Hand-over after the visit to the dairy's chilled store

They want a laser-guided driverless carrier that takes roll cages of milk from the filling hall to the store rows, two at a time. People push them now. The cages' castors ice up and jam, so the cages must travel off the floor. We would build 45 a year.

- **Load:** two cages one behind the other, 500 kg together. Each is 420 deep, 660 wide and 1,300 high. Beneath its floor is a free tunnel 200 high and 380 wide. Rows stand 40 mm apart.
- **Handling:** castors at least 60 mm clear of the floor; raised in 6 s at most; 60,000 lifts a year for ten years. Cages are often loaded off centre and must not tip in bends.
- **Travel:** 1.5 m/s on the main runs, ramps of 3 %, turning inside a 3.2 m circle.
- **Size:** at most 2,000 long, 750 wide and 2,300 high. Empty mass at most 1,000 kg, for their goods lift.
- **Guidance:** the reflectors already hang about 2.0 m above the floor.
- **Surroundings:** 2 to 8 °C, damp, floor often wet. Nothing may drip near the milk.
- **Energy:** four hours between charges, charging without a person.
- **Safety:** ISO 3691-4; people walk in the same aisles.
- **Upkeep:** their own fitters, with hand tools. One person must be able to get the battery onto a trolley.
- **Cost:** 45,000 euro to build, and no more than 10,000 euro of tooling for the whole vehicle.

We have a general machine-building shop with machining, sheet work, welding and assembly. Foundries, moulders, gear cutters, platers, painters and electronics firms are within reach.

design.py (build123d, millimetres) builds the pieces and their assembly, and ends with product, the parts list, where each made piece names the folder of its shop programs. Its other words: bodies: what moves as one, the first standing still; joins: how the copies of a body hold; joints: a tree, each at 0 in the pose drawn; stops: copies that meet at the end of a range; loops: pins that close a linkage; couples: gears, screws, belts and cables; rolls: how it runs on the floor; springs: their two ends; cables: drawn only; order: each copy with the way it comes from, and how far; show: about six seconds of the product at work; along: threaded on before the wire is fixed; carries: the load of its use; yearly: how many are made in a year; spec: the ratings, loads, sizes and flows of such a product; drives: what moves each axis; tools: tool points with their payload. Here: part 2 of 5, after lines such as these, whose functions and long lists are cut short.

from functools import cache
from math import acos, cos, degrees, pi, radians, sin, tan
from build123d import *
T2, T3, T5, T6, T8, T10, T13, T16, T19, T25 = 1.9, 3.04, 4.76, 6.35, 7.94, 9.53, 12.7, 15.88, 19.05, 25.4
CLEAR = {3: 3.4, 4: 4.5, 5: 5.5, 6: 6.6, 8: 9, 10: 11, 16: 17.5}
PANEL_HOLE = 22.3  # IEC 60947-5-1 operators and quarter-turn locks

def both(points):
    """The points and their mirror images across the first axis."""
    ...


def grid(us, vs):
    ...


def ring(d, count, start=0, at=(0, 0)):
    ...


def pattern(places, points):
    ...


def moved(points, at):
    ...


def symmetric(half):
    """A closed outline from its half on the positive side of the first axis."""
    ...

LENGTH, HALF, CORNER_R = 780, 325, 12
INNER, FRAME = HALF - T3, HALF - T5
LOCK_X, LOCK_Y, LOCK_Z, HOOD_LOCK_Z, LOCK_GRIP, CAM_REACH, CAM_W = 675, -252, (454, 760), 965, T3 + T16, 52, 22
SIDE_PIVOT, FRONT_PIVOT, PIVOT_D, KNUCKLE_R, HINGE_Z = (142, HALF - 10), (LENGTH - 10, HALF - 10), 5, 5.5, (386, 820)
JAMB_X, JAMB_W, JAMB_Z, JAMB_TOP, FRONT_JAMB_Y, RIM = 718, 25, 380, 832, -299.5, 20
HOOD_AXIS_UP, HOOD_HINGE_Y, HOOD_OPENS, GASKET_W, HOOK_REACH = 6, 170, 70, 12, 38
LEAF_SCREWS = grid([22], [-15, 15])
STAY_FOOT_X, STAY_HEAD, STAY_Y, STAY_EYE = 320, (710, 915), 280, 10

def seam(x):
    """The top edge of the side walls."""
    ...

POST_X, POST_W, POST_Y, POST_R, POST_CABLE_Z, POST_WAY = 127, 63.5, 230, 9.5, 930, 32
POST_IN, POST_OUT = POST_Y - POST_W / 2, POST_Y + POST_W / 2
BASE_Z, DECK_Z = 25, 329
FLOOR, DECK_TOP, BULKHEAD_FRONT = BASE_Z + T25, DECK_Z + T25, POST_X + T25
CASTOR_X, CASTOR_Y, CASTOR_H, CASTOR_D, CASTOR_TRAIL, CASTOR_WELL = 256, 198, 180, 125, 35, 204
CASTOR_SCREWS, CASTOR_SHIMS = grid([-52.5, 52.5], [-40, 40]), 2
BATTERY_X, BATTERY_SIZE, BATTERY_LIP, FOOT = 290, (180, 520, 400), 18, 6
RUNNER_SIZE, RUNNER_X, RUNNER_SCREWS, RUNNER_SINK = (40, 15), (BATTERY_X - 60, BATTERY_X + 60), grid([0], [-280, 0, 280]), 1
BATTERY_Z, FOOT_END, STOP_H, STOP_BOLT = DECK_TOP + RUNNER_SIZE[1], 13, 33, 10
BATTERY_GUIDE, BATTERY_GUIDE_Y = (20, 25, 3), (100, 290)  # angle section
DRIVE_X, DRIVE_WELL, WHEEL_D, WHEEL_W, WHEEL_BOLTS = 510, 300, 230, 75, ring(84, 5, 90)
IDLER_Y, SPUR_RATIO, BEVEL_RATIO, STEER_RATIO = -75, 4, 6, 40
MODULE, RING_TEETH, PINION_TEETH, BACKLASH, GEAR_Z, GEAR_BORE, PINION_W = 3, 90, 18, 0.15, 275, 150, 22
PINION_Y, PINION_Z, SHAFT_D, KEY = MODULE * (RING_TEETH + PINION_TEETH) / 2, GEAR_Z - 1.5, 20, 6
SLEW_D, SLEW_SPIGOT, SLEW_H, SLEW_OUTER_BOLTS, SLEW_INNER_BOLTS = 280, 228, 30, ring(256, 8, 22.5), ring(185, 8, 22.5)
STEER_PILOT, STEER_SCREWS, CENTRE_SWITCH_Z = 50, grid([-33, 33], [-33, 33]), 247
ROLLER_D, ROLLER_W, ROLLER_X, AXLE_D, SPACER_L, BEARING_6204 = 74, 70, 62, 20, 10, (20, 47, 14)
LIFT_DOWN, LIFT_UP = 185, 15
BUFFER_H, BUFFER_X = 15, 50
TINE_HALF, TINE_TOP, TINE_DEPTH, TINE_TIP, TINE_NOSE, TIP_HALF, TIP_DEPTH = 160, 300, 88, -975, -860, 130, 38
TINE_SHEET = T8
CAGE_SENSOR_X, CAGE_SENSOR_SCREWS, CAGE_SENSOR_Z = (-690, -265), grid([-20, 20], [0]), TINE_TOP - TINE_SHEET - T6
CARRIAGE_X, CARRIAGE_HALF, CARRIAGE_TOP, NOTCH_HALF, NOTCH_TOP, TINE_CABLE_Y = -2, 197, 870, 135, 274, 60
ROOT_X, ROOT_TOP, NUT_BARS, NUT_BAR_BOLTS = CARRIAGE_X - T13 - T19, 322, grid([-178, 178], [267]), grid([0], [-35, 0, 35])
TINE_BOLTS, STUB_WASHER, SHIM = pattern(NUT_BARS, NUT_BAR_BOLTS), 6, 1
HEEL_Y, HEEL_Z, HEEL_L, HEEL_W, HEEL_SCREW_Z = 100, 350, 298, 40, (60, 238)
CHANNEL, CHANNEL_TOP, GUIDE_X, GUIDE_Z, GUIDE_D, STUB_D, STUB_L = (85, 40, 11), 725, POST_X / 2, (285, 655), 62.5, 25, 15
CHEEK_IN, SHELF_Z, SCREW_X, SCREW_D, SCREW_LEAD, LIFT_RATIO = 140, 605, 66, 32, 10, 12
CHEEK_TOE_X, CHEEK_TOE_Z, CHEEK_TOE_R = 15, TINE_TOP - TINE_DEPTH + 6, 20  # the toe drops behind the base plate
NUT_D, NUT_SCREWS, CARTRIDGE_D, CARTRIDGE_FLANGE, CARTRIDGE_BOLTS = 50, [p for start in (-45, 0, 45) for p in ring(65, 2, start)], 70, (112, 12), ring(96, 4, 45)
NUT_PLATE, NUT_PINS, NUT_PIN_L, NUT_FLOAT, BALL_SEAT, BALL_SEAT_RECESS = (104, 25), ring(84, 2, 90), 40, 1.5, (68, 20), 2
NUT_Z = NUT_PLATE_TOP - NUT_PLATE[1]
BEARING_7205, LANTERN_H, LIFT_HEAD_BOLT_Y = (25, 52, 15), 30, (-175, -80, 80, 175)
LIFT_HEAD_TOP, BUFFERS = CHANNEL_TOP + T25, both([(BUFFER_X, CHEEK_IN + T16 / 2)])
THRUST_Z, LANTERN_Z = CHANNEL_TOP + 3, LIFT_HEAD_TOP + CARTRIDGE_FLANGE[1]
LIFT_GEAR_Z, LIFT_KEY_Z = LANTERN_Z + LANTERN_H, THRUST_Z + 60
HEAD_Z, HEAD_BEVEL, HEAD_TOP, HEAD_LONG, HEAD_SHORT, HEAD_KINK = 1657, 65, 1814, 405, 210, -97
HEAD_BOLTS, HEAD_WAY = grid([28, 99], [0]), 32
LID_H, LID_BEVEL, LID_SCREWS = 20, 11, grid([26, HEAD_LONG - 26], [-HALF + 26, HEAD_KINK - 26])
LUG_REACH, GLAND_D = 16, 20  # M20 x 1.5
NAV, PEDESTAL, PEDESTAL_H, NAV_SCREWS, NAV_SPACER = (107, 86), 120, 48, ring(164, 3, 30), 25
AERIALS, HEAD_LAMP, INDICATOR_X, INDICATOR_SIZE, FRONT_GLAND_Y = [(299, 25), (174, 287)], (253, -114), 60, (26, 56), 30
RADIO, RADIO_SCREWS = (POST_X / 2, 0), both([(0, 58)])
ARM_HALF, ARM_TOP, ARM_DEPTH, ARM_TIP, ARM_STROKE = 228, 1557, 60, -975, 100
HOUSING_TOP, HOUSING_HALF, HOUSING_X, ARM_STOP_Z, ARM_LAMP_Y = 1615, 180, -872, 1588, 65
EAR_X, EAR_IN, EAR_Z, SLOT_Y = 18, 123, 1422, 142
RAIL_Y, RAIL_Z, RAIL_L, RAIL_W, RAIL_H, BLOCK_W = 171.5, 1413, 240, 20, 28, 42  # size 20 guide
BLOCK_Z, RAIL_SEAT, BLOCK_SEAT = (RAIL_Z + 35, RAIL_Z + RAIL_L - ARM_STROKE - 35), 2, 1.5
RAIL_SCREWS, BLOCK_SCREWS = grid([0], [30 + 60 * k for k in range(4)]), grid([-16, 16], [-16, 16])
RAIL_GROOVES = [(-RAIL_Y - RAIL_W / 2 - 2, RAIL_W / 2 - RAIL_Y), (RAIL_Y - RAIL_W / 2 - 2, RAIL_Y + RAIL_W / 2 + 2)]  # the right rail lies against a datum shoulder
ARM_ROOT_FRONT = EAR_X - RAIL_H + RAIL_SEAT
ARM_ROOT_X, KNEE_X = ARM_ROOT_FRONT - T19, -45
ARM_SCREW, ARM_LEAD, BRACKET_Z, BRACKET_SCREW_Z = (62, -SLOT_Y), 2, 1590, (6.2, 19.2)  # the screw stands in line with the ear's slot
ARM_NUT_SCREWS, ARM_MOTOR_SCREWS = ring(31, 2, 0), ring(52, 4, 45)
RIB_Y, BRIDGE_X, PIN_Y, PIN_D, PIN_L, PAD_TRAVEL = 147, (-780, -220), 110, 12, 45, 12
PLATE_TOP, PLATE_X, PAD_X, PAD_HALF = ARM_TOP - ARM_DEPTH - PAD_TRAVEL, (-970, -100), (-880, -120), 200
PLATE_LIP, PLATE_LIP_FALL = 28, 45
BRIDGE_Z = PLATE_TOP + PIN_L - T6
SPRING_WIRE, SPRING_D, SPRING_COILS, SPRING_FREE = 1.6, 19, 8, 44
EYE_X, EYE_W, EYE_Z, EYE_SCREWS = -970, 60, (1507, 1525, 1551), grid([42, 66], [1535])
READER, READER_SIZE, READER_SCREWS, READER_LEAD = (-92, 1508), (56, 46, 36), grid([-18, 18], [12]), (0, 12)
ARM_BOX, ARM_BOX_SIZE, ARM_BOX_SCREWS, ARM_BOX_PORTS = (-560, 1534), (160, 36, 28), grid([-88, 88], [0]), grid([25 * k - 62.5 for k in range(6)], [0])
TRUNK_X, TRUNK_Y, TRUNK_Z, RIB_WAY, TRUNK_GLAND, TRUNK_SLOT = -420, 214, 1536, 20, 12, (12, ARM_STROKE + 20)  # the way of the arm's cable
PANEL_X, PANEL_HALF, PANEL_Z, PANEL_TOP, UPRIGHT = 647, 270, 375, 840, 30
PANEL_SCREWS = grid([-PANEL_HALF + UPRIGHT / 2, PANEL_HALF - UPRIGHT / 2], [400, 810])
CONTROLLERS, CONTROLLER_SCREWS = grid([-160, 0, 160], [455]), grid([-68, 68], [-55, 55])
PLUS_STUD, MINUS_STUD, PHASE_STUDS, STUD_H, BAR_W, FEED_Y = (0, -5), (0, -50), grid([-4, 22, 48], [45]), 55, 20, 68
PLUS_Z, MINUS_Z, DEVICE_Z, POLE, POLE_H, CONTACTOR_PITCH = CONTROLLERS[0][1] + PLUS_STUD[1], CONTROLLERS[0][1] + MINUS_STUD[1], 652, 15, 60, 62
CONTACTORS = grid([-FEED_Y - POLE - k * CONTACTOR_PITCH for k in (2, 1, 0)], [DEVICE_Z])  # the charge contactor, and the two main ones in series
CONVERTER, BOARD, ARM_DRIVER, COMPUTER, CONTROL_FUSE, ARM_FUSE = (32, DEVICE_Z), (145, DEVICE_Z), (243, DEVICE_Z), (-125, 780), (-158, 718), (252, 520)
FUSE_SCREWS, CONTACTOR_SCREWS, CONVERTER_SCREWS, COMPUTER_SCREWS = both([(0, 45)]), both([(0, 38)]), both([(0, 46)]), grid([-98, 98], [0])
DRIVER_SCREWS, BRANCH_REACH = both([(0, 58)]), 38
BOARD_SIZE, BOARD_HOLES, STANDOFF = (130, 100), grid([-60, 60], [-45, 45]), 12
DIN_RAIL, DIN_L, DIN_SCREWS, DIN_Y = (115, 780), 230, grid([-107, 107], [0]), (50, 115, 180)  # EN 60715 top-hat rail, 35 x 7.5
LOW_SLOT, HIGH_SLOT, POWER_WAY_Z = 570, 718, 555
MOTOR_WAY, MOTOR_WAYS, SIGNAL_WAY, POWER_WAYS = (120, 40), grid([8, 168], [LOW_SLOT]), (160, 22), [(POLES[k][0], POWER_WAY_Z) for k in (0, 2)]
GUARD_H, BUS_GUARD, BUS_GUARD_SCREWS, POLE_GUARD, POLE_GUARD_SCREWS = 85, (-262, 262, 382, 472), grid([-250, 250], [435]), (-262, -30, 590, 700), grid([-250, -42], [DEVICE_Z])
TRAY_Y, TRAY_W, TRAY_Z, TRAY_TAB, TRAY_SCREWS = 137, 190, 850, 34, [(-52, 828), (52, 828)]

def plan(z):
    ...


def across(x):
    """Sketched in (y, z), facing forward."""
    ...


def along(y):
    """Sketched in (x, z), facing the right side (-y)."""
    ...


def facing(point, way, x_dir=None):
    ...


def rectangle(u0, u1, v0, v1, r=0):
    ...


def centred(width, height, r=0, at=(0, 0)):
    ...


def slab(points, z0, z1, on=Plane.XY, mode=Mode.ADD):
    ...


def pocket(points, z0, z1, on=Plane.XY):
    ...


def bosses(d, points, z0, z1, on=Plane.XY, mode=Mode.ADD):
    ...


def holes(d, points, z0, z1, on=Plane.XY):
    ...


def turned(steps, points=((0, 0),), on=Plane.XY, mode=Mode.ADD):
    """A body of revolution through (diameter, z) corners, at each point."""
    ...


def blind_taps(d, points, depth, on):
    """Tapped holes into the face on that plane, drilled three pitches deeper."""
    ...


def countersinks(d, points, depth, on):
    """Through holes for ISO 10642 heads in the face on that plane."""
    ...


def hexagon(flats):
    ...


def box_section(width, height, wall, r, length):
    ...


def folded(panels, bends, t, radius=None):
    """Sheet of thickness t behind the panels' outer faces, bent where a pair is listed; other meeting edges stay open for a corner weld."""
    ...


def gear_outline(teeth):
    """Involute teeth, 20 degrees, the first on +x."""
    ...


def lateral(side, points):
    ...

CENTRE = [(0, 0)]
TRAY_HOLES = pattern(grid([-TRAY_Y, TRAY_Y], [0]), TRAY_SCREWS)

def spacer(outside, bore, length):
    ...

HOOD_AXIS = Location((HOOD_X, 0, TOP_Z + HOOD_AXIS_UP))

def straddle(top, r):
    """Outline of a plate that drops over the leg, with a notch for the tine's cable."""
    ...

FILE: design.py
@cache
def make_cheek():
    """Carries two guide rollers. Its toe backs the carriage plate down to the tine's lower edge; behind the tine it is welded through its whole thickness"""
    front, low, high = GUIDE_X + 40, FLOOR + BUFFER_H + LIFT_DOWN, CHANNEL_TOP - BUFFER_H - LIFT_UP
    with BuildPart() as part:
        slab([(CARRIAGE_X, CHEEK_TOE_Z), (CHEEK_TOE_X, CHEEK_TOE_Z, 4), (CHEEK_TOE_X, low, CHEEK_TOE_R), (front, low, 25), (front, high, 25), (CARRIAGE_X, high)], 0, T16)
        holes(STUB_D, grid([GUIDE_X], GUIDE_Z), 0, T16)
    return part.part


@cache
def make_nut_shelf():
    """The nut's ball seat lifts under it; its front edge works the limit switches"""
    with BuildPart() as part:
        slab([(CARRIAGE_X - SCREW_X, -CHEEK_IN), (POST_X - 7 - SCREW_X, -CHEEK_IN, 8), (POST_X - 7 - SCREW_X, CHEEK_IN, 8), (CARRIAGE_X - SCREW_X, CHEEK_IN)], 0, T19)
        holes(SCREW_D + 8, CENTRE, 0, T19)
        holes(PIN_D + 2 * NUT_FLOAT, NUT_PINS, 0, T19)
    return part.part


@cache
def make_nut_plate():
    """Carries the ball nut. On its ball seat it tilts and slides under the shelf, so the nut follows the screw; two pins take the torque"""
    (d, top), bore, recess = NUT_PLATE, SCREW_D + 4, BALL_SEAT[0] + 0.2
    with BuildPart() as part:
        turned([(bore, 0), (d - 1, 0), (d, 0.5), (d, top - 0.5), (d - 1, top), (recess + 1, top), (recess, top - 0.5), (recess, top - BALL_SEAT_RECESS), (bore, top - BALL_SEAT_RECESS)])
        blind_taps(8, NUT_SCREWS, 13, facing((0, 0, 0), (0, 0, -1), (1, 0, 0)))
        holes(10, NUT_PINS, 0, top)
    return part.part


@cache
def make_tine():
    """A channel, welded to its root plate through its whole thickness, with the toes of the weld ground."""
    foot, chin = TINE_TOP - TINE_DEPTH, TINE_TOP - TIP_DEPTH
    root, knee, tip = (ROOT_X, TINE_HALF), (TINE_NOSE, TINE_HALF), (TINE_TIP, TIP_HALF)
    wall = lambda a, za, b, zb: [(*a, TINE_TOP), (*b, TINE_TOP), (*b, zb), (*a, za)]
    top = [(*p, TINE_TOP) for p in (root, knee, tip)]
    panels = {"top": top + lateral(-1, top[::-1]), "tip": wall(tip, chin, (TINE_TIP, -TIP_HALF), chin)}
    for side in (-1, 1):
        panels[f"side {side}"], panels[f"nose {side}"] = lateral(side, wall(root, foot, knee, foot)), lateral(side, wall(knee, foot, tip, chin))
    with BuildPart() as part:
        folded(panels, [("top", name) for name in panels if name != "top"], TINE_SHEET, 1.5 * TINE_SHEET)
    return part.part


@cache
def make_sensor_seat():
    """Under the tine"""
    with BuildPart() as part:
        slab(centred(60, 36, 4), 0, T6)
        holes(19, CENTRE, 0, T6)
        holes(4, CAGE_SENSOR_SCREWS, 0, T6)
    return part.part


@cache
def make_tine_root():
    with BuildPart() as part:
        slab(straddle(ROOT_TOP, 6), 0, T19)
        holes(CLEAR[16], TINE_BOLTS, 0, T19)
    return part.part


@cache
def make_heel_bar():
    """The first cage stops against two of these."""
    with BuildPart() as part:
        slab(centred(HEEL_W, HEEL_W, 3), 0, HEEL_L)
        blind_taps(8, grid([0], HEEL_SCREW_Z), 20, across(HEEL_W / 2))
    return part.part


@cache
def make_lift_head():
    """Rests on the guide channels and carries the lift screw"""
    with BuildPart() as part:
        slab(rectangle(6 - SCREW_X, POST_X - SCREW_X, 4 - POST_IN, POST_IN - 4, 6), 0, T25)
        holes(CARTRIDGE_D, CENTRE, 0, T25)
        holes(8, CARTRIDGE_BOLTS, 0, T25)
        blind_taps(10, grid(LIFT_HEAD_BOLT_Y, [T25 / 2]), 22, across(POST_X - SCREW_X))
        holes(6, moved(BUFFERS, (-SCREW_X, 0)), 0, T25)
    return part.part


@cache
def make_thrust_housing():
    """Seat of the screw's two angular contact bearings; z = 0 is the underside of its flange"""
    (flange, top), seat, spigot = CARTRIDGE_FLANGE, BEARING_7205[1], CARTRIDGE_D - 0.06
    shoulder_z = THRUST_Z - LIFT_HEAD_TOP
    foot = shoulder_z - 6
    with BuildPart() as part:
        turned([(45, foot), (spigot - 2, foot), (spigot, foot + 1), (spigot, 0), (flange, 0), (flange, top), (seat + 2, top), (seat, top - 1), (seat, shoulder_z), (45, shoulder_z)])
        holes(CLEAR[8], CARTRIDGE_BOLTS, 0, top)
    return part.part


@cache
def make_lantern():
    """Clamps the outer rings and centres the gearhead"""
    flange, spigot, foot = CARTRIDGE_FLANGE[0], BEARING_7205[1] - 0.06, THRUST_Z + 2 * BEARING_7205[2] - LANTERN_Z
    with BuildPart() as part:
        turned([(44, foot), (spigot - 1, foot), (spigot, foot + 0.5), (spigot, 0), (flange, 0), (flange, LANTERN_H), (61, LANTERN_H), (60, LANTERN_H - 0.5), (60, LANTERN_H - 5), (44, LANTERN_H - 5)])
        holes(CLEAR[8], CARTRIDGE_BOLTS, 0, LANTERN_H)
    return part.part


# ================================================================ Steering gears
@cache
def make_ring_gear():
    with BuildPart() as part:
        extrude(gear_outline(RING_TEETH), T19, dir=(0, 0, 1))
        holes(GEAR_BORE, CENTRE, 0, T19)
        holes(CLEAR[8], SLEW_INNER_BOLTS, 0, T19)
    return part.part


KEYWAY_TOP = SHAFT_D / 2 + 2.8  # DIN 6885, 6 x 6


@cache
def make_pinion():
    with BuildPart() as part:
        extrude(gear_outline(PINION_TEETH), PINION_W, dir=(0, 0, 1))
        turned([(0, 0), (SHAFT_D, 0), (SHAFT_D, PINION_W - 0.5), (SHAFT_D + 1, PINION_W), (0, PINION_W)], mode=Mode.SUBTRACT)
        pocket(rectangle(0, KEYWAY_TOP, -KEY / 2, KEY / 2), 0, PINION_W)
    return part.part


# ================================================================ Head
HEAD_PLAN = [(0, -HALF), (HEAD_LONG, -HALF), (HEAD_LONG, HEAD_KINK), (HEAD_SHORT, HALF), (0, HALF)]
HEAD_SKEW = degrees(acos((HALF - HEAD_KINK) / Vector(HEAD_LONG - HEAD_SHORT, HALF - HEAD_KINK).length))


def head_plan(inset, rear):
    """The head's outline, drawn in by so much at the sides and front, and at the rear."""
    kink = HEAD_KINK - inset * tan(radians(HEAD_SKEW / 2))
    return [(rear, inset - HALF), (HEAD_LONG - inset, inset - HALF), (HEAD_LONG - inset, kink), (HEAD_SHORT - inset * tan(radians(45 - HEAD_SKEW / 2)), HALF - inset), (rear, HALF - inset)]


SKEW_WALL = Pos(*head_plan(T3, T3)[2]) * Rot(0, 0, HEAD_SKEW + 180)
LUGS = [Pos(T3, -50), Pos(T3, 270), Pos(120, -INNER) * Rot(0, 0, 90), Pos(300, -INNER) * Rot(0, 0, 90), SKEW_WALL * Pos(0, -60), SKEW_WALL * Pos(0, -320)]
LUG_SCREWS = [tuple((lug * Pos(LUG_REACH, 0)).position)[:2] for lug in LUGS]
HEAD_SCREWS = both(moved(HEAD_BOLTS, (0, POST_Y)))


def bevel_plane(side):
    """In the middle of the head's side bevel, where an indicator sits."""
    return facing((INDICATOR_X, side * (HALF - HEAD_BEVEL / 2), HEAD_BEVEL / 2), (0, side, -1), (1, 0, 0))


def head_floor_holes(z0, z1):
    holes(CLEAR[10], HEAD_SCREWS, z0, z1)
    holes(HEAD_WAY, both([(POST_X / 2, POST_Y)]), z0, z1)
    holes(42, [ARM_SCREW], z0, z1)


@cache
def make_head_tray():
    floor = [(x, y, 0) for x, y in head_plan(HEAD_BEVEL, 0)]
    waist, top = ([(x, y, z) for x, y in HEAD_PLAN] for z in (HEAD_BEVEL, HEAD_TOP - HEAD_Z))
    panels = {"floor": floor, "rear": [floor[0], waist[0], top[0], top[4], waist[4], floor[4]]}
    for k in range(4):
        panels[f"bevel {k}"], panels[f"wall {k}"] = [floor[k], floor[k + 1], waist[k + 1], waist[k]], [waist[k], waist[k + 1], top[k + 1], top[k]]
    with BuildPart() as part:
        folded(panels, [("floor", "rear")] + [pair for k in range(4) for pair in (("floor", f"bevel {k}"), (f"bevel {k}", f"wall {k}"))], T3)
        head_floor_holes(0, T3)
        holes(PANEL_HOLE, [HEAD_LAMP], 0, T3)
        for side in (-1, 1):
            holes(PANEL_HOLE, CENTRE, -T3, 0, bevel_plane(side))
    return part.part


@cache
def make_head_beam():
    """Ties the posts together inside the head"""
    with BuildPart() as part:
        slab(rectangle(10, POST_X - 10, -POST_Y - 26, POST_Y + 26, 8), 0, T13)
        head_floor_holes(0, T13)
        holes(4, moved(RADIO_SCREWS, RADIO), 0, T13)
        holes(5, moved(ARM_MOTOR_SCREWS, ARM_SCREW), 0, T13)
    return part.part


@cache
def make_head_lug():
    """Seat for the top plate"""
    with BuildPart() as part:
        slab([(0, -15), (LUG_REACH + 10, -15, 6), (LUG_REACH + 10, 15, 6), (0, 15)], 0, T6)
        holes(5, [(LUG_REACH, 0)], 0, T6)
    return part.part


@cache
def make_head_top():
    with BuildPart() as part:
        slab([(*p, 3) for p in head_plan(T3 + 0.5, T3 + 0.5)], 0, T5)
        pocket(rectangle(45, HEAD_LONG - 45, 42 - HALF, HEAD_KINK - 42, 15), 0, T5)  # hand hole under the lid
        countersinks(5, LUG_SCREWS, T5, plan(T5))
        holes(5, LID_SCREWS, 0, T5)
        holes(10, AERIALS, 0, T5)  # M10 x 1
        holes(50, [NAV], 0, T5)
    return part.part


@cache
def make_pedestal():
    with BuildPart() as part:
        box_section(PEDESTAL, PEDESTAL, T5, POST_R, PEDESTAL_H)
        holes(GLAND_D, [(0, PEDESTAL_H / 2)], 0, T5, along(PEDESTAL / 2))
        holes(GLAND_D, [(FRONT_GLAND_Y, PEDESTAL_H / 2)], -T5, 0, across(PEDESTAL / 2))
    return part.part


@cache
def make_pedestal_plate():
    with BuildPart() as part:
        bosses(184, CENTRE, 0, T6)
        holes(6, NAV_SCREWS, 0, T6)
    return part.part


@cache
def make_scanner_spacer():
    with BuildPart() as part:
        spacer(16, CLEAR[6], NAV_SPACER)
    return part.part


@cache
def make_lid_frame():
    with BuildPart() as part:
        slab(rectangle(0, HEAD_LONG, -HALF, HEAD_KINK, 2), 0, T10)
        pocket(rectangle(45, HEAD_LONG - 45, 42 - HALF, HEAD_KINK - 42, 15), 0, T10)
        holes(CLEAR[5], LID_SCREWS, 0, T10)
    return part.part


LID_SINK = (10, 7)


@cache
def make_lid():
    with BuildPart() as part:
        slab(rectangle(0, HEAD_LONG, -HALF, HEAD_KINK), 0, LID_H)
        chamfer(part.edges().group_by(Axis.Z)[-1], LID_BEVEL)
        holes(CLEAR[5], LID_SCREWS, 0, LID_H)
        holes(LID_SINK[0], LID_SCREWS, LID_H - LID_SINK[1], LID_H)
    return part.part


# ================================================================ Stabiliser arm
ARM_Z = ARM_TOP - ARM_DEPTH
PINS = grid(BRIDGE_X, [-PIN_Y, PIN_Y])


def arm_root(milled=True):
    top, inner = RAIL_Z + RAIL_L, EAR_IN + 7
    half = [(inner, ARM_Z), (inner, RAIL_Z, 12), (POST_IN + 2, RAIL_Z, 12), (POST_IN + 2, ARM_Z), (ARM_HALF, ARM_Z), (ARM_HALF, ARM_TOP + 5), (POST_IN + 2, ARM_TOP + 5), (POST_IN + 2, top, 12), (inner, top, 12), (inner, ARM_TOP + 5)]
    with BuildPart() as part:
        slab(symmetric(half), 0, T19)
        if milled:
            for y0, y1 in RAIL_GROOVES:
                pocket(rectangle(y0, y1, RAIL_Z, top), T19 - RAIL_SEAT, T19)
            holes(5, pattern(grid([-RAIL_Y, RAIL_Y], [RAIL_Z]), RAIL_SCREWS), 0, T19)
            holes(CLEAR[6], grid([-SLOT_Y], [BRACKET_Z + z for z in BRACKET_SCREW_Z]), 0, T19)
            holes(TRUNK_GLAND, [(TRUNK_Y, TRUNK_Z)], 0, T19)  # M12 x 1.5
            holes(CLEAR[4], moved(READER_SCREWS, READER), 0, T19)
            holes(14, moved([READER_LEAD], READER), 0, T19)
    return part.part


@cache
def make_arm_root():
    return arm_root()


@cache
def make_arm_tray():
    tip = ARM_TIP + T3
    flange = lambda side: lateral(side, [(x, ARM_HALF, z) for x, z in rectangle(tip, ARM_ROOT_X, ARM_Z, ARM_TOP)])
    with BuildPart() as part:
        folded({"top": [(x, y, ARM_TOP) for x, y in rectangle(tip, ARM_ROOT_X, -ARM_HALF, ARM_HALF)], "right": flange(-1), "left": flange(1)}, [("top", "right"), ("top", "left")], T3)
        pocket(rectangle(tip - 20, HOUSING_X - 12, 8 - RIB_Y, RIB_Y - 8, 8), -T3, 0, plan(ARM_TOP))  # opens into the tip housing
        holes(22, PINS, -T3, 0, plan(ARM_TOP))  # the pad's pins go in here
    return part.part


EYE_HOLES, ARM_BOX_HOLES = moved(EYE_SCREWS, (EYE_X, 0)), moved(ARM_BOX_SCREWS, ARM_BOX)


@cache
def make_arm_rib():
    """Runs under the tray, flush with its flanges, and backs the bottomed pressure plate; its knee at the root stays ahead of the heel bars, clear of the cages."""
    top, foot = ARM_TOP - T3, ARM_Z
    with BuildPart() as part:
        slab([(ARM_TIP + T3 + 8, foot), (KNEE_X, foot, 8), (ARM_ROOT_X - 8, RAIL_Z + 14, 4), (ARM_ROOT_X, RAIL_Z + 14), (ARM_ROOT_X, top), (ARM_TIP + T3 + 8, top)], 0, T6)
        holes(CLEAR[4], EYE_HOLES, 0, T6)
        holes(4, ARM_BOX_HOLES, 0, T6)
        holes(RIB_WAY, [(TRUNK_X, TRUNK_Z)], 0, T6)
    return part.part


@cache
def make_spring_bridge():
    """Guides two of the pad's pins"""
    with BuildPart() as part:
        slab(centred(50, 2 * RIB_Y), 0, T6)
        holes(PIN_D + 0.5, both([(0, PIN_Y)]), 0, T6)
        holes(12, CENTRE, 0, T6)  # contact switch, M12 x 1
    return part.part


@cache
def make_tip_housing():
    rear, foot = ARM_TIP + T3, ARM_TOP + 2
    flank = lambda z: HOUSING_HALF + (ARM_HALF - 4 - HOUSING_HALF) * (HOUSING_TOP - z) / (HOUSING_TOP - ARM_TOP)
    slope = lambda side: lateral(side, [(rear, HOUSING_HALF, HOUSING_TOP), (HOUSING_X, HOUSING_HALF, HOUSING_TOP), (HOUSING_X, flank(foot), foot), (rear, flank(foot), foot)])
    with BuildPart() as part:
        folded({"top": [(x, y, HOUSING_TOP) for x, y in rectangle(rear, HOUSING_X, -HOUSING_HALF, HOUSING_HALF)], "right": slope(-1), "left": slope(1),
                "front": [(HOUSING_X, y, z) for y, z in symmetric([(flank(ARM_TOP), ARM_TOP), (HOUSING_HALF, HOUSING_TOP)])]}, [("top", "front"), ("top", "right"), ("top", "left")], T3)
    return part.part


@cache
def make_arm_face():
    """End of the arm, with the window of its obstacle scanner."""
    with BuildPart() as part:
        slab(symmetric([(ARM_HALF, ARM_Z, 2), (ARM_HALF, ARM_TOP - 1, 4), (HOUSING_HALF, HOUSING_TOP, 6)]), 0, T3)
        pocket(rectangle(-HOUSING_HALF, HOUSING_HALF, ARM_Z + 7, ARM_TOP + 8, 5), 0, T3)
        holes(PANEL_HOLE, grid([0, ARM_LAMP_Y], [ARM_STOP_Z]), 0, T3)
    return part.part


@cache
def make_nut_bracket():
    """Reaches through the ear's slot to the lead screw"""
    heel, neck, head = ARM_ROOT_FRONT - ARM_SCREW[0], 6, 22
    with BuildPart() as part:
        slab([(heel, -neck), (-head, -neck, 4), (-head, -head, 8), (head, -head, 8), (head, head, 8), (-head, head, 8), (-head, neck, 4), (heel, neck)], 0, T25)
        holes(22.5, CENTRE, 0, T25)
        holes(CLEAR[4], ARM_NUT_SCREWS, 0, T25)
        for z in BRACKET_SCREW_Z:
            blind_taps(6, CENTRE, 19, facing((heel, 0, z), (-1, 0, 0)))
    return part.part


@cache
def make_pressure_plate():
    """With a lip turned down at its tip."""
    tip, root = PLATE_X
    edge = (tip - PLATE_LIP * cos(radians(PLATE_LIP_FALL)), T5 - PLATE_LIP * sin(radians(PLATE_LIP_FALL)))
    strip = lambda a, b: [(a[0], -ARM_HALF, a[1]), (b[0], -ARM_HALF, b[1]), (b[0], ARM_HALF, b[1]), (a[0], ARM_HALF, a[1])]
    with BuildPart() as part:
        folded({"plate": strip((tip, T5), (root, T5)), "lip": strip(edge, (tip, T5))}, [("plate", "lip")], T5, 2 * T5)
        fillet(part.edges().filter_by(Axis.Z).group_by(Axis.X)[-1], 8)
        holes(CLEAR[10] - 0.5, PINS, 0, T5)  # under the shoulder of each pin
    return part.part


@cache
def make_pad():
    with BuildPart() as part:
        slab(rectangle(*PAD_X, -PAD_HALF, PAD_HALF, 15), 0, T13)
        holes(28, PINS, 0, T13)
    return part.part


@cache
def make_pad_spring():
    """Presses the pad onto the cages"""
    with BuildPart() as part:
        bosses(SPRING_D, CENTRE, 0, BRIDGE_Z - PLATE_TOP)
        holes(SPRING_D - 2 * SPRING_WIRE, CENTRE, 0, BRIDGE_Z - PLATE_TOP)
    return part.part


# ================================================================ Electrics and battery seat
CONTROLLER_HOLES = pattern(CONTROLLERS, CONTROLLER_SCREWS)
DEVICE_HOLES = (pattern(CONTACTORS, CONTACTOR_SCREWS) + moved(CONVERTER_SCREWS, CONVERTER) + moved(COMPUTER_SCREWS, COMPUTER) + moved(DRIVER_SCREWS, ARM_DRIVER)
                + moved(ring(2 * BRANCH_REACH, 2), CONTROL_FUSE) + moved(ring(2 * BRANCH_REACH, 2, 90), ARM_FUSE))
GUARD_HOLES = BUS_GUARD_SCREWS + POLE_GUARD_SCREWS


@cache
def make_panel():
    """Thick enough for its threads, and to spread the controllers' heat."""
    with BuildPart() as part:
        slab(rectangle(-PANEL_HALF, PANEL_HALF, PANEL_Z, PANEL_TOP, 8), 0, T6)
        for size, at in [(MOTOR_WAY, at) for at in MOTOR_WAYS] + [(SIGNAL_WAY, (85, HIGH_SLOT))]:
            pocket(centred(*size, 8, at), 0, T6)
        holes(POST_WAY, POWER_WAYS, 0, T6)
        holes(CLEAR[6], PANEL_SCREWS, 0, T6)
        holes(5, CONTROLLER_HOLES + DEVICE_HOLES + GUARD_HOLES + TRAY_HOLES + moved(DIN_SCREWS, DIN_RAIL), 0, T6)
        holes(4.2, moved(BOARD_HOLES, BOARD), 0, T6)
    return part.part


@cache
def make_cable_tray():
    """Bridges the battery from the bulkhead to the panel; the cables are tied through its slots."""
    half, foot = TRAY_W / 2, TRAY_Z - TRAY_TAB
    tab = lambda x: [(x, y, z) for y, z in rectangle(-half, half, foot, TRAY_Z)]
    with BuildPart() as part:
        folded({"top": [(x, y, TRAY_Z) for x, y in rectangle(BULKHEAD_FRONT, PANEL_X, -half, half)], "rear": tab(BULKHEAD_FRONT), "front": tab(PANEL_X)}, [("top", "rear"), ("top", "front")], T3)
        for at in grid(range(220, 600, 90), [-58, 0, 58]):
            pocket(centred(60, 40, 8, at), -T3, 0, plan(TRAY_Z))
        holes(CLEAR[5], TRAY_SCREWS, 0, T3, across(BULKHEAD_FRONT))
        holes(CLEAR[5], TRAY_SCREWS, -T3, 0, across(PANEL_X))
    return part.part


@cache
def make_bus_bar():
    """95 mm2 of copper across the three motor controllers; the two bars lie 25 apart."""
    studs = [y for y, _ in CONTROLLERS]
    with BuildPart() as part:
        slab(rectangle(studs[0] - 14, studs[-1] + 14, -BAR_W / 2, BAR_W / 2, 3), 0, T5)
        holes(CLEAR[8], grid(studs, [0]), 0, T5)
        holes(8, grid([-FEED_Y, FEED_Y], [0]), 0, T5)  # for clinch studs
    return part.part


@cache
def make_link_bar():
    """From one contactor to the next."""
    span = CONTACTOR_PITCH - 2 * POLE
    with BuildPart() as part:
        slab(rectangle(-11, span + 11, -BAR_W / 2, BAR_W / 2, 3), 0, T5)
        holes(CLEAR[8], grid([0, span], [0]), 0, T5)
    return part.part


def guard(outline, screws):
    """Keeps hands and tools off the bare copper."""
    with BuildPart() as part:
        slab(rectangle(*outline, 8), 0, T3)
        holes(CLEAR[5], screws, 0, T3)
    return part.part


@cache
def make_bus_guard():
    return guard(BUS_GUARD, BUS_GUARD_SCREWS)


@cache
def make_contactor_guard():
    return guard(POLE_GUARD, POLE_GUARD_SCREWS)


@cache
def make_relay_board():
    with BuildPart() as part:
        slab(centred(*BOARD_SIZE, 3), 0, 1.6)
        holes(3.2, BOARD_HOLES, 0, 1.6)
    return part.part


@cache
def make_runner():
    """The battery slides in on two of these, with about 160 N; their screws lie below the face."""
    height, reach, head = RUNNER_SIZE[1], RUNNER_SCREWS[-1][1] + 20, 2.24 * 6 + 2 * RUNNER_SINK
    with BuildPart() as part:
        slab(centred(*RUNNER_SIZE), -reach, reach)
        turned([(0, 0), (head, 0), (CLEAR[6], (CLEAR[6] - head) / 2), (CLEAR[6], -height), (0, -height)], RUNNER_SCREWS, facing((0, height / 2, 0), (0, 1, 0), (1, 0, 0)), Mode.SUBTRACT)
    return part.part


@cache
def make_battery_guide():
    """Reaches over the battery's foot: it guides it, holds it down, and keeps it level as it runs out onto a trolley."""
    width, height, wall = BATTERY_GUIDE
    with BuildPart() as part:
        slab([(0, 0), (width, 0), (width, wall), (wall, wall), (wall, height), (0, height)], 0, BATTERY_GUIDE_Y[1] - BATTERY_GUIDE_Y[0])
    return part.part


@cache
def make_battery_stop():
    """Strap clamp: it stands on its heel, and its bolt draws its toe onto the battery's foot. The two on the right come off for a change of battery."""
    toe = RUNNER_SIZE[1] + FOOT
    with BuildPart() as part:
        slab([(0, 2), (24, 2), (24, 0), (30, 0), (30, STOP_H, 4), (-12, STOP_H, 4), (-12, toe + 2), (-9, toe), (0, toe)], 0, T25)
        holes(CLEAR[8], [(STOP_BOLT, T25 / 2)], -STOP_H, 0, Plane.XZ)
    return part.part


# ================================================================ Bought: fasteners and bearings
CAP_HEAD = {3: 5.5, 4: 7, 5: 8.5, 6: 10, 8: 13, 10: 16, 16: 24}
BUTTON_HEAD = {4: (7.6, 2.2), 5: (9.5, 2.75), 6: (10.5, 3.3), 8: (14, 4.4)}
KEY_FLATS = {"ISO4762": {3: 2.5, 4: 3, 5: 4, 6: 5, 8: 6, 10: 8, 16: 14}, "ISO7380": {4: 2.5, 5: 3, 6: 4, 8: 5}, "ISO10642": {4: 2.5, 5: 3, 6: 4, 10: 6}, "ISO4026": {6: 3}}


@cache
def make_screw(standard, d, length):
    if standard == "ISO4762":
        top, head = d, [(d, 0), (CAP_HEAD[d], 0), (CAP_HEAD[d], 0.9 * d), (CAP_HEAD[d] - 0.2 * d, d)]
    elif standard == "ISO7380":
        rim, top = BUTTON_HEAD[d]
        head = [(d, 0), (rim, 0), (rim, 0.15 * top), (0.85 * rim, 0.55 * top), (0.55 * rim, top)]
    elif standard == "ISO4026":
        top, head = 0, [(d, 0)]
    else:
        top, head = 0, [(d, -0.62 * d), (2.24 * d, 0)]
    with BuildPart() as part:
        turned([(0, -length), (d - 0.8, -length), (d, 0.4 - length), *head, (0, top)])
        pocket(hexagon(KEY_FLATS[standard][d]), top - 0.45 * d, top)
    return part.part


@cache
def make_ring(bore, outside, width):
    """A washer, a bush, or one ring of a bearing."""
    with BuildPart() as part:
        bosses(outside, CENTRE, 0, width)
        holes(bore, CENTRE, 0, width)
    return part.part


@cache
def make_nut(d, flats, height):
    with BuildPart() as part:
        slab(hexagon(flats), 0, height)
        holes(d, CENTRE, 0, height)
    return part.part


@cache
def make_nylon_nut(d, flats, height, top):
    with BuildPart() as part:
        slab(hexagon(flats), 0, height)
        turned([(0, height), (0.94 * flats, height), (0.8 * flats, top), (0, top)])
        holes(d, CENTRE, 0, top)
    return part.part


@cache
def make_shoulder_screw(length):
    """ISO 7379"""
    with BuildPart() as part:
        turned([(0, -16), (9, -16), (10, -15.5), (10, 0), (PIN_D, 0), (PIN_D, length), (18, length), (18, length + 8), (16, length + 9), (0, length + 9)])
        pocket(hexagon(6), length + 4, length + 9)
    return part.part


@cache
def make_dowel():
    with BuildPart() as part:
        turned([(0, 0), (PIVOT_D - 1, 0), (PIVOT_D, 0.5), (PIVOT_D, 11.5), (PIVOT_D - 1, 12), (0, 12)])
    return part.part


@cache
def make_buffer():
    """Rubber end stop of the lift"""
    with BuildPart() as part:
        turned([(0, -12), (6, -12), (6, 0), (18, 0), (18, BUFFER_H, 2), (0, BUFFER_H)])
    return part.part


@cache
def make_lock_nut():
    """Slotted for a hook spanner, with a nylon ring"""
    with BuildPart() as part:
        turned([(25, 0), (32, 0), (38, 2), (38, 7), (33, 7), (32, 10.5), (25, 10.5)])
        for at in ring(38, 4):
            pocket(centred(5, 5, 0, at), 0, 7)
    return part.part


KEY_L = 20


def key_outline(play=0):
    return centred(KEY + play, KEY_L + play, KEY / 2 - 0.1)


@cache
def make_key():
    """DIN 6885 A, 6 x 6 x 20; it lies along z, on the +x side of a 20 mm shaft."""
    with BuildPart() as part:
        slab(key_outline(), SHAFT_D / 2 - 3.5, SHAFT_D / 2 + 2.5, Plane.YZ)
    return part.part


def keyseat(z):
    pocket(key_outline(), SHAFT_D / 2 - 3.5, SHAFT_D, Plane.YZ.shift_origin((0, 0, z)))


# ================================================================ Bought: wheel drive, about its steering axis
AXLE_Z = WHEEL_D / 2
DRIVE_AXLE = facing((0, 0, AXLE_Z), (0, 1, 0), (1, 0, 0))
CASE_Z, MOTOR_Z, MOTOR_TOP, BRAKE_TOP, HUB_Y = WHEEL_D + 6, GEAR_Z + T19 + 8, 500, 555, -8
MOTOR_STUDS = ring(124, 12, 150)[:3]
WHEEL_BEARING_Y = (-108, -50)

@cache
def make_gear_case():
    with BuildPart() as part:
        bosses(210, CENTRE, CASE_Z, GEAR_Z)
        bosses(136, [(0, IDLER_Y)], CASE_Z, GEAR_Z - 2)
        turned([(0, GEAR_Z), (GEAR_BORE - 0.04, GEAR_Z), (GEAR_BORE - 0.04, MOTOR_Z - 1), (GEAR_BORE - 2, MOTOR_Z), (0, MOTOR_Z)])  # one spigot centres ring gear and slewing ring
        slab(rectangle(-42, 42, -112, -44, 10), AXLE_Z, CASE_Z)
        turned([(0, -116), (96, -116), (132, -100), (132, -44), (84, -44), (84, -26), (0, -26)], on=DRIVE_AXLE)
        slab(rectangle(100, 148, -6, 6), CENTRE_SWITCH_Z - 8, CENTRE_SWITCH_Z + 8)  # flag for the centre switch
        turned([(0, -110), (50, -110), (50, -108), (68, -108), (68, -89), (114, -86), (114, -50), (68, -50), (68, -31), (62, -31), (62, -26), (0, -26)], on=DRIVE_AXLE, mode=Mode.SUBTRACT)
        holes(24, [(0, IDLER_Y)], AXLE_Z + 50, 190)
        holes(20.1, [(0, IDLER_Y)], 190, 254)
        holes(124, [(0, IDLER_Y)], 241, 254)
        holes(34, CENTRE, 241, 256)
        holes(25.1, CENTRE, 256, MOTOR_Z)
        holes(8, SLEW_INNER_BOLTS, GEAR_Z - 19, GEAR_Z)
    return part.part


@cache
def make_wheel_shaft():
    """With the crown wheel drawn to its pitch face."""
    with BuildPart() as part:
        turned([(0, -108), (39.95, -108), (39.95, -88.9), (46, -88.9), (46, -64), (108, -64), (108, -53), (46, -53), (46, -50.1), (39.95, -50.1), (39.95, -24), (110, -24), (110, HUB_Y), (49.9, HUB_Y), (49.9, 7), (48, 8), (0, 8)], on=DRIVE_AXLE)
        holes(10, WHEEL_BOLTS, -24, HUB_Y, DRIVE_AXLE)
    return part.part


@cache
def make_idler_shaft():
    """Spur wheel and bevel pinion, drawn to their pitch circles."""
    with BuildPart() as part:
        turned([(0, AXLE_Z + 36), (15, AXLE_Z + 36), (21, AXLE_Z + 56), (20, AXLE_Z + 56), (20, 241.2), (119.5, 241.2), (119.5, 253.8), (0, 253.8)])
    return part.part


@cache
def make_traction_rotor():
    with BuildPart() as part:
        turned([(0, 242), (29.5, 242), (29.5, 255.8), (25, 255.8), (25, MOTOR_Z + 25), (80, MOTOR_Z + 25), (80, MOTOR_TOP - 25), (25, MOTOR_TOP - 25), (25, MOTOR_TOP), (15, MOTOR_TOP), (15, BRAKE_TOP + 15), (0, BRAKE_TOP + 15)])
    return part.part


@cache
def make_traction_stator():
    with BuildPart() as part:
        turned([(25.1, MOTOR_Z), (148, MOTOR_Z), (148, MOTOR_Z + 45), (142, MOTOR_Z + 45), (142, MOTOR_TOP - 30), (148, MOTOR_TOP - 30), (148, MOTOR_TOP), (25.1, MOTOR_TOP), (25.1, MOTOR_TOP - 24.8), (81, MOTOR_TOP - 24.8), (81, MOTOR_Z + 24.8), (25.1, MOTOR_Z + 24.8)])
        bosses(16, MOTOR_STUDS, MOTOR_TOP, MOTOR_TOP + 20)
    return part.part


@cache
def make_can(d, height, shaft, depth, sockets=0):
    """A brake or an encoder on the end of a motor, with its sockets on top."""
    with BuildPart() as part:
        turned([(0, 0), (d, 0), (d, height - 2), (d - 4, height), (0, height)])
        holes(shaft + 0.1, CENTRE, 0, depth)
        if sockets:
            bosses(12, ring(d - 20, sockets), height, height + 10)
    return part.part


@cache
def make_wheel_centre():
    with BuildPart() as part:
        turned([(52, HUB_Y), (160, HUB_Y), (164, -WHEEL_W / 2), (186, -WHEEL_W / 2), (186, WHEEL_W / 2), (164, WHEEL_W / 2), (160, 10), (50, 10), (50, HUB_Y + 1)])
        holes(CLEAR[10], WHEEL_BOLTS, HUB_Y, 10)
    return part.part


@cache
def make_tyre(bore, d, width):
    with BuildPart() as part:
        turned([(bore, -width / 2), (d, -width / 2, 5), (d, width / 2, 5), (bore, width / 2)])
    return part.part


@cache
def make_slew_inner():
    with BuildPart() as part:
        turned([(GEAR_BORE + 1, 0), (211, 0), (211, 12), (219, 17), (211, 22), (211, SLEW_H), (GEAR_BORE, SLEW_H), (GEAR_BORE, 0.5)])
        holes(CLEAR[8], SLEW_INNER_BOLTS, 0, SLEW_H)
    return part.part


@cache
def make_slew_outer():
    top = DECK_Z - GEAR_Z - T19
    with BuildPart() as part:
        turned([(211.1, top - SLEW_H), (SLEW_D, top - SLEW_H), (SLEW_D, top), (SLEW_SPIGOT - 0.1, top), (SLEW_SPIGOT - 0.1, top + 3), (SLEW_SPIGOT - 2, top + 4), (211.1, top + 4), (211.1, 22.05), (219.15, 17), (211.1, 11.95)])
        holes(10, SLEW_OUTER_BOLTS, top - SLEW_H, top)
    return part.part


# ================================================================ Bought: servo gearmotors; z = 0 is the face of the flange
STEER_GEAR_L, STEER_MOTOR_L, LIFT_GEAR_L, LIFT_MOTOR_L, LIFT_BRAKE_L, ENCODER_L = 95, 115, 90, 125, 45, 30
STEER_SHAFT_L = DECK_TOP - PINION_Z


@cache
def make_steering_gearhead():
    with BuildPart() as part:
        slab(centred(80, 80, 6), 0, 10)
        turned([(0, -24), (STEER_PILOT - 2, -24), (STEER_PILOT - 0.05, -23), (STEER_PILOT - 0.05, 10), (66, 10), (66, STEER_GEAR_L), (0, STEER_GEAR_L)])
        turned([(0, -24), (26.1, -24), (26.1, 19.9), (50.2, 19.9), (50.2, 60.1), (12.1, 60.1), (12.1, STEER_GEAR_L), (0, STEER_GEAR_L)], mode=Mode.SUBTRACT)
        holes(CLEAR[6], STEER_SCREWS, 0, 10)
    return part.part


@cache
def make_steering_shaft():
    seat = PINION_W - STEER_SHAFT_L
    with BuildPart() as part:
        turned([(0, 0.5 - STEER_SHAFT_L), (SHAFT_D - 1, 0.5 - STEER_SHAFT_L), (SHAFT_D - 0.02, 1 - STEER_SHAFT_L), (SHAFT_D - 0.02, seat), (26, seat), (26, 20), (50, 20), (50, 60), (12.4, 60), (12.4, 45), (0, 45)])
        keyseat(seat - PINION_W / 2 + 0.5)
        holes(6, CENTRE, -STEER_SHAFT_L, 18 - STEER_SHAFT_L)
    return part.part


@cache
def make_servo_stator(d, length):
    with BuildPart() as part:
        turned([(12.1, 0), (d, 0), (d, length - 3), (d - 6, length), (12.1, length), (12.1, length - 14.9), (d / 2 + 1, length - 14.9), (d / 2 + 1, 14.9), (12.1, 14.9)])
        bosses(18, [(0, length - 20)], d / 2 - 3, d / 2 + 14, Plane.YZ)  # power socket
    return part.part


@cache
def make_servo_rotor(d, length, sun, tail):
    with BuildPart() as part:
        turned([(0, -sun), (12, -sun), (12, 15), (d / 2, 15), (d / 2, length - 15), (12, length - 15), (12, length + tail), (0, length + tail)])
    return part.part


@cache
def make_lift_gearhead():
    with BuildPart() as part:
        turned([(0, -4), (59, -4), (59.95, -3.5), (59.95, 0), (CARTRIDGE_FLANGE[0], 0), (CARTRIDGE_FLANGE[0], 10), (80, 10), (80, LIFT_GEAR_L), (0, LIFT_GEAR_L)])
        turned([(0, -4), (36.1, -4), (36.1, 24.9), (62.2, 24.9), (62.2, 60.1), (12.1, 60.1), (12.1, LIFT_GEAR_L), (0, LIFT_GEAR_L)], mode=Mode.SUBTRACT)
        holes(CLEAR[8], CARTRIDGE_BOLTS, 0, 10)
    return part.part


@cache
def make_lift_hollow_shaft():
    with BuildPart() as part:
        turned([(SHAFT_D + 2, -18), (36, -18), (36, 25), (62, 25), (62, 60), (12.4, 60), (12.4, 45), (0, 45), (0, 14), (SHAFT_D, 14), (SHAFT_D, -17)])
        pocket(rectangle(0, KEYWAY_TOP, -KEY / 2, KEY / 2), -18, 14)
    return part.part


NUT_FLANGE, NUT_L = 14, 90
SCREW_FOOT = NUT_Z - NUT_L - LIFT_DOWN - 20
JOURNAL_TOP = THRUST_Z + 2 * BEARING_7205[2]


@cache
def make_ball_screw():
    """32 x 10, with its ends machined by the supplier"""
    top = LIFT_KEY_Z + 14
    with BuildPart() as part:
        turned([(0, SCREW_FOOT), (44, SCREW_FOOT), (44, SCREW_FOOT + 10), (SCREW_D, SCREW_FOOT + 10), (SCREW_D, THRUST_Z), (25, THRUST_Z), (25, JOURNAL_TOP + 11), (SHAFT_D - 0.02, JOURNAL_TOP + 11), (SHAFT_D - 0.02, top - 1), (SHAFT_D - 2, top), (0, top)])
        keyseat(LIFT_KEY_Z)
    return part.part


@cache
def make_ball_nut():
    """DIN 69051-5 flange nut 32 x 10, hole pattern 1; z = 0 is the face of its flange"""
    with BuildPart() as part:
        turned([(SCREW_D + 0.1, 0), (80, 0), (80, -NUT_FLANGE), (NUT_D, -NUT_FLANGE), (NUT_D, 1 - NUT_L), (NUT_D - 2, -NUT_L), (SCREW_D + 0.1, -NUT_L)])
        holes(CLEAR[8], NUT_SCREWS, -NUT_FLANGE, 0)
    return part.part


@cache
def make_spherical_washer():
    """DIN 6319 C 37; the ball's zone is drawn as a cone"""
    with BuildPart() as part:
        turned([(37, 0), (BALL_SEAT[0], 0), (BALL_SEAT[0], 5), (37, 14)])
    return part.part


@cache
def make_conical_seat():
    """DIN 6319 D 42, on the washer"""
    cone = lambda d: 5 + 9 * (BALL_SEAT[0] - d) / (BALL_SEAT[0] - 37)
    with BuildPart() as part:
        turned([(42, cone(42)), (58, cone(58)), (BALL_SEAT[0], cone(58)), (BALL_SEAT[0], BALL_SEAT[1]), (42, BALL_SEAT[1])])
    return part.part


GUIDE_W = POST_IN - CHANNEL[2] - CHEEK_IN - T16 - SHIM - 0.2


@cache
def make_guide_stub():
    """Stub of a combined roller, with its side-thrust roller; z = 0 lies on the shim that sets the side play"""
    with BuildPart() as part:
        turned([(0, -STUB_L), (STUB_D - 2, -STUB_L), (STUB_D - 0.02, 1 - STUB_L), (STUB_D - 0.02, 0), (42, 0), (42, 5), (34, 5), (34, GUIDE_W - 5), (42, GUIDE_W - 5), (42, GUIDE_W - 2), (16, GUIDE_W - 2), (14, GUIDE_W), (0, GUIDE_W)])
        holes(10, CENTRE, -STUB_L, 6)
    return part.part


@cache
def make_guide_roller():
    """Outer ring of a combined roller"""
    with BuildPart() as part:
        turned([(34.1, 5.1), (GUIDE_D, 5.1, 2), (GUIDE_D, GUIDE_W - 2, 2), (42.1, GUIDE_W - 2), (42.1, GUIDE_W - 5.1), (34.1, GUIDE_W - 5.1)])
    return part.part


@cache
def make_stub_washer():
    """Countersunk, so that the screw passes the root of the leg"""
    with BuildPart() as part:
        bosses(36, CENTRE, 0, STUB_WASHER)
        countersinks(10, CENTRE, STUB_WASHER, facing((0, 0, 0), (0, 0, -1)))
    return part.part


ARM_MOTOR_Z, ARM_MOTOR_L = HEAD_Z + T3 + T13, 105


@cache
def make_arm_motor():
    """In the head"""
    with BuildPart() as part:
        turned([(16.1, -5), (41, -5), (41.5, -4), (41.5, 0), (64, 0), (64, 6), (42, 6), (42, ARM_MOTOR_L), (0, ARM_MOTOR_L), (0, 30.1), (30.2, 30.1), (30.2, 9.9), (16.1, 9.9)])
        holes(CLEAR[5], ARM_MOTOR_SCREWS, 0, 6)
        bosses(12, [(0, ARM_MOTOR_L - 15)], -32, -18, Plane.XZ)  # socket
    return part.part


@cache
def make_lead_screw():
    """Tr16 x 2: a lead angle of 2.4 degrees, so it locks itself"""
    foot = BRACKET_Z - ARM_STROKE - 8 - ARM_MOTOR_Z
    with BuildPart() as part:
        turned([(0, foot), (14, foot), (16, foot + 1), (16, 10), (30, 10), (30, 30), (0, 30)])
    return part.part


@cache
def make_lead_nut():
    """Bronze flange nut"""
    with BuildPart() as part:
        turned([(16.1, -24), (21, -24), (22, -23.5), (22, 0), (39, 0), (39, 8), (16.1, 8)])
        holes(4, ARM_NUT_SCREWS, 0, 8)
    return part.part


@cache
def make_profile_rail():
    """Size 20, along y, standing on z = 0"""
    half = RAIL_W / 2
    with BuildPart() as part:
        slab(symmetric([(half, 0), (half, 5), (half - 2, 7), (half - 2, 10), (half, 12), (half, 15.5)]), -RAIL_L, 0, Plane.XZ)
        holes(6, RAIL_SCREWS, 0, 15.5)
        holes(9.5, RAIL_SCREWS, 7, 15.5)
    return part.part


@cache
def make_rail_block():
    """Size 20, low type: 42 x 69, four M5 threads 7 deep on 32 x 32"""
    half = RAIL_W / 2 + 0.05
    with BuildPart() as part:
        slab(symmetric([(BLOCK_W / 2, RAIL_H), (BLOCK_W / 2, 6), (half - 1, 6), (half - 2, 7), (half - 2, 10), (half, 12), (half, 15.55)]), -34.5, 34.5, Plane.XZ)
        holes(5, BLOCK_SCREWS, RAIL_H - 7, RAIL_H)
    return part.part


# ================================================================ Bought: wheels
CASTOR_AXLE = facing((-CASTOR_TRAIL, 0, CASTOR_D / 2), (0, 1, 0), (1, 0, 0))
# Each swing arm is preloaded against its stop. The two castors take 5.2 kN at the most, which leaves 2.2 kN on the drive wheel of the empty vehicle.
CASTOR_PIVOT, CASTOR_TRAVEL, CASTOR_CROWN, CASTOR_SPRINGS, CASTOR_SPRING_Z = (45, CASTOR_D / 2), 12, CASTOR_H - 30, both([(-20, 44)]), 58


@cache
def make_castor_plate():
    with BuildPart() as part:
        slab(centred(135, 110, 10), CASTOR_H - 8, CASTOR_H)
        turned([(0, CASTOR_H - 8), (92, CASTOR_H - 8), (92, CASTOR_H - 22), (70.1, CASTOR_H - 22), (70.1, CASTOR_H - 16.1), (80.1, CASTOR_H - 16.1), (80.1, CASTOR_H - 9.9), (0, CASTOR_H - 9.9)])
        holes(CLEAR[10], CASTOR_SCREWS, CASTOR_H - 8, CASTOR_H)
    return part.part


@cache
def make_castor_fork():
    """Crown, with the pivot and the stop of the swing arm."""
    x, z = CASTOR_PIVOT
    with BuildPart() as part:
        slab(centred(80, 124, 20), CASTOR_CROWN, CASTOR_CROWN + 6)
        turned([(0, CASTOR_CROWN + 6), (70, CASTOR_CROWN + 6), (70, CASTOR_H - 16), (80, CASTOR_H - 16), (80, CASTOR_H - 10), (0, CASTOR_H - 10)])
        for y in (-15.8, 21.8):
            slab([(10, CASTOR_CROWN), (40, CASTOR_CROWN), (x + 24, z + 40), (x + 24, z - 12, 10), (x - 12, z - 12, 10), (x - 12, z + 45)], 0, 6, along(y))
        bosses(12, [CASTOR_PIVOT], -28, 28, Plane.XZ)
        slab(rectangle(x + 14, x + 24, z + 12, z + 20), -28, 28, Plane.XZ)
    return part.part


@cache
def make_castor_arm():
    x, z = CASTOR_PIVOT
    with BuildPart() as part:
        for y in (-22, 28):
            slab(rectangle(-CASTOR_TRAIL - 14, x + 24, z - 12, z + 12, 4), 0, 6, along(y))
        bosses(20, CENTRE, -22, 22, CASTOR_AXLE)
        for at in CASTOR_SPRINGS:
            slab(centred(32, 32, 0, at), CASTOR_SPRING_Z - 6, CASTOR_SPRING_Z)
        holes(12.1, [CASTOR_PIVOT], -28, 28, Plane.XZ)
    return part.part


@cache
def make_castor_wheel():
    with BuildPart() as part:
        turned([(20.1, -21.8), (45, -21.8), (45, -8), (90, -8), (90, -20), (CASTOR_D, -20, 5), (CASTOR_D, 20, 5), (90, 20), (90, 8), (45, 8), (45, 21.8), (20.1, 21.8)])
    return part.part


@cache
def make_load_roller():
    seat, width = BEARING_6204[1] - 0.012, BEARING_6204[2]
    with BuildPart() as part:
        turned([(seat + 1, 0), (ROLLER_D, 0, 3), (ROLLER_D, ROLLER_W, 3), (seat + 1, ROLLER_W), (seat, ROLLER_W - 0.5), (seat, ROLLER_W - width), (41, ROLLER_W - width), (41, width), (seat, width), (seat, 0.5)])
    return part.part


# ================================================================ Bought: locks, hinges and strut; z = 0 is the outer face of the sheet
@cache
def make_lock_housing():
    with BuildPart() as part:
        turned([(14.1, 1 - LOCK_GRIP), (22, 1 - LOCK_GRIP), (22, 0), (28, 0), (28, 2), (24, 4.5), (17.1, 4.5), (17.1, -3), (14.1, -3)])
    return part.part


@cache
def make_lock_insert():
    with BuildPart() as part:
        turned([(0, -LOCK_GRIP), (14, -LOCK_GRIP), (14, -2.9), (17, -2.9), (17, -1), (0, -1)])
        slab(centred(8, 8, 1), -1, 4)
        slab(centred(8, 8, 1), -LOCK_GRIP - 2.8, -LOCK_GRIP)
        holes(5, CENTRE, -LOCK_GRIP - 3, -LOCK_GRIP + 9)
    return part.part


@cache
def make_lock_cam():
    """Its tongue is ramped on both edges, and draws in a door that stands 2.5 ajar"""
    land, ramp, root = 2, 2.5, CAM_REACH - 20
    with BuildPart() as part:
        slab([(-10, -CAM_W / 2, 8), (root, -CAM_W / 2), (root, CAM_W / 2), (-10, CAM_W / 2, 8)], -LOCK_GRIP - 3, -LOCK_GRIP)
        slab(symmetric([(land, -LOCK_GRIP), (CAM_W / 2, -LOCK_GRIP - ramp), (CAM_W / 2, -LOCK_GRIP - ramp - 3), (land, -LOCK_GRIP - 3)]), root, CAM_REACH, Plane.YZ)
        pocket(centred(8.1, 8.1), -LOCK_GRIP - 3, -LOCK_GRIP)
    return part.part


@cache
def make_hook_cam():
    """Locked, its +x points down; the ramp at its tip draws the hood onto the gasket"""
    seat = HOOK_REACH + 0.3
    with BuildPart() as part:
        slab([(-10, -10, 8), (20, -10, 4), (20, 8, 3), (seat, 8, 3), (seat, -4), (seat + 3, -9), (seat + 11, -9, 3), (seat + 11, 22, 10), (10, 22, 10), (-10, 10, 6)], -LOCK_GRIP - 3, -LOCK_GRIP)
        pocket(centred(8.1, 8.1), -LOCK_GRIP - 3, -LOCK_GRIP)
    return part.part


def hinge_leaf(knuckles):
    """The axis lies along y; the leaf runs toward +x."""
    with BuildPart() as part:
        slab([(7, -25), (35, -25, 4), (35, 25, 4), (7, 25)], -HOOD_AXIS_UP, -1)
        for y0, y1 in knuckles:
            bosses(11, CENTRE, -y1, -y0, Plane.XZ)
            slab(rectangle(2.5, 7, y0, y1), -HOOD_AXIS_UP + 0.5, -1)
        if len(knuckles) > 1:
            bosses(5, CENTRE, -25, 25, Plane.XZ)
        else:
            holes(5.1, CENTRE, -25, 25, Plane.XZ)
        countersinks(5, LEAF_SCREWS, 5, plan(-1))
    return part.part


@cache
def make_fixed_leaf():
    return hinge_leaf([(-25, -12.1), (12.1, 25)])


@cache
def make_moving_leaf():
    return hinge_leaf([(-12, 12)])


# The strut's lever about the hinge is 265 shut and 170 open: it gives 66 and 34 Nm against the hood's 46 and 30, so the unlocked hood rises by itself.
STAY_FOOT = (STAY_FOOT_X, seam(STAY_FOOT_X) - RIM / 2)
STAY_LINE = Vector(STAY_HEAD[0] - STAY_FOOT[0], 0, STAY_HEAD[1] - STAY_FOOT[1])
STAY_OPEN = (HOOD_AXIS * Rot(0, -HOOD_OPENS, 0) * HOOD_AXIS.inverse() * Pos(STAY_HEAD[0], 0, STAY_HEAD[1])).position
STAY_STROKE = (STAY_OPEN - Vector(STAY_FOOT[0], 0, STAY_FOOT[1])).length - STAY_LINE.length


def stay_eye(z):
    bosses(20, [(0, z)], -STAY_EYE / 2, STAY_EYE / 2, Plane.XZ)
    holes(12, [(0, z)], -STAY_EYE / 2, STAY_EYE / 2, Plane.XZ)


@cache
def make_stay_barrel():
    """Gas strut, along z from its upper eye: the rod points down"""
    end = 60 + STAY_STROKE
    with BuildPart() as part:
        turned([(0, 8), (9, 8), (9, 22), (19, 24), (19, end + 15), (8.1, end + 15), (8.1, end), (16.1, end), (16.1, 30), (0, 30)])
        stay_eye(0)
    return part.part


@cache
def make_stay_rod():
    """Gas strut"""
    with BuildPart() as part:
        turned([(0, 50), (16, 50), (16, 60), (8, 60), (8, STAY_LINE.length - 8), (0, STAY_LINE.length - 8)])
        stay_eye(STAY_LINE.length)
    return part.part


# ================================================================ Bought: operators; z = 0 is the outer face of the sheet
STEM = 40


@cache
def make_stop_button():
    with BuildPart() as part:
        turned([(0, -STEM), (22, -STEM), (22, 0), (30, 0), (30, 12), (24, 14), (24, 22), (40, 27), (40, 36, 4), (0, 39)])
    return part.part


@cache
def make_push_button():
    with BuildPart() as part:
        turned([(0, -STEM), (22, -STEM), (22, 0), (30, 0), (30, 11, 2), (23, 11), (23, 14, 1), (0, 14.5)])
    return part.part
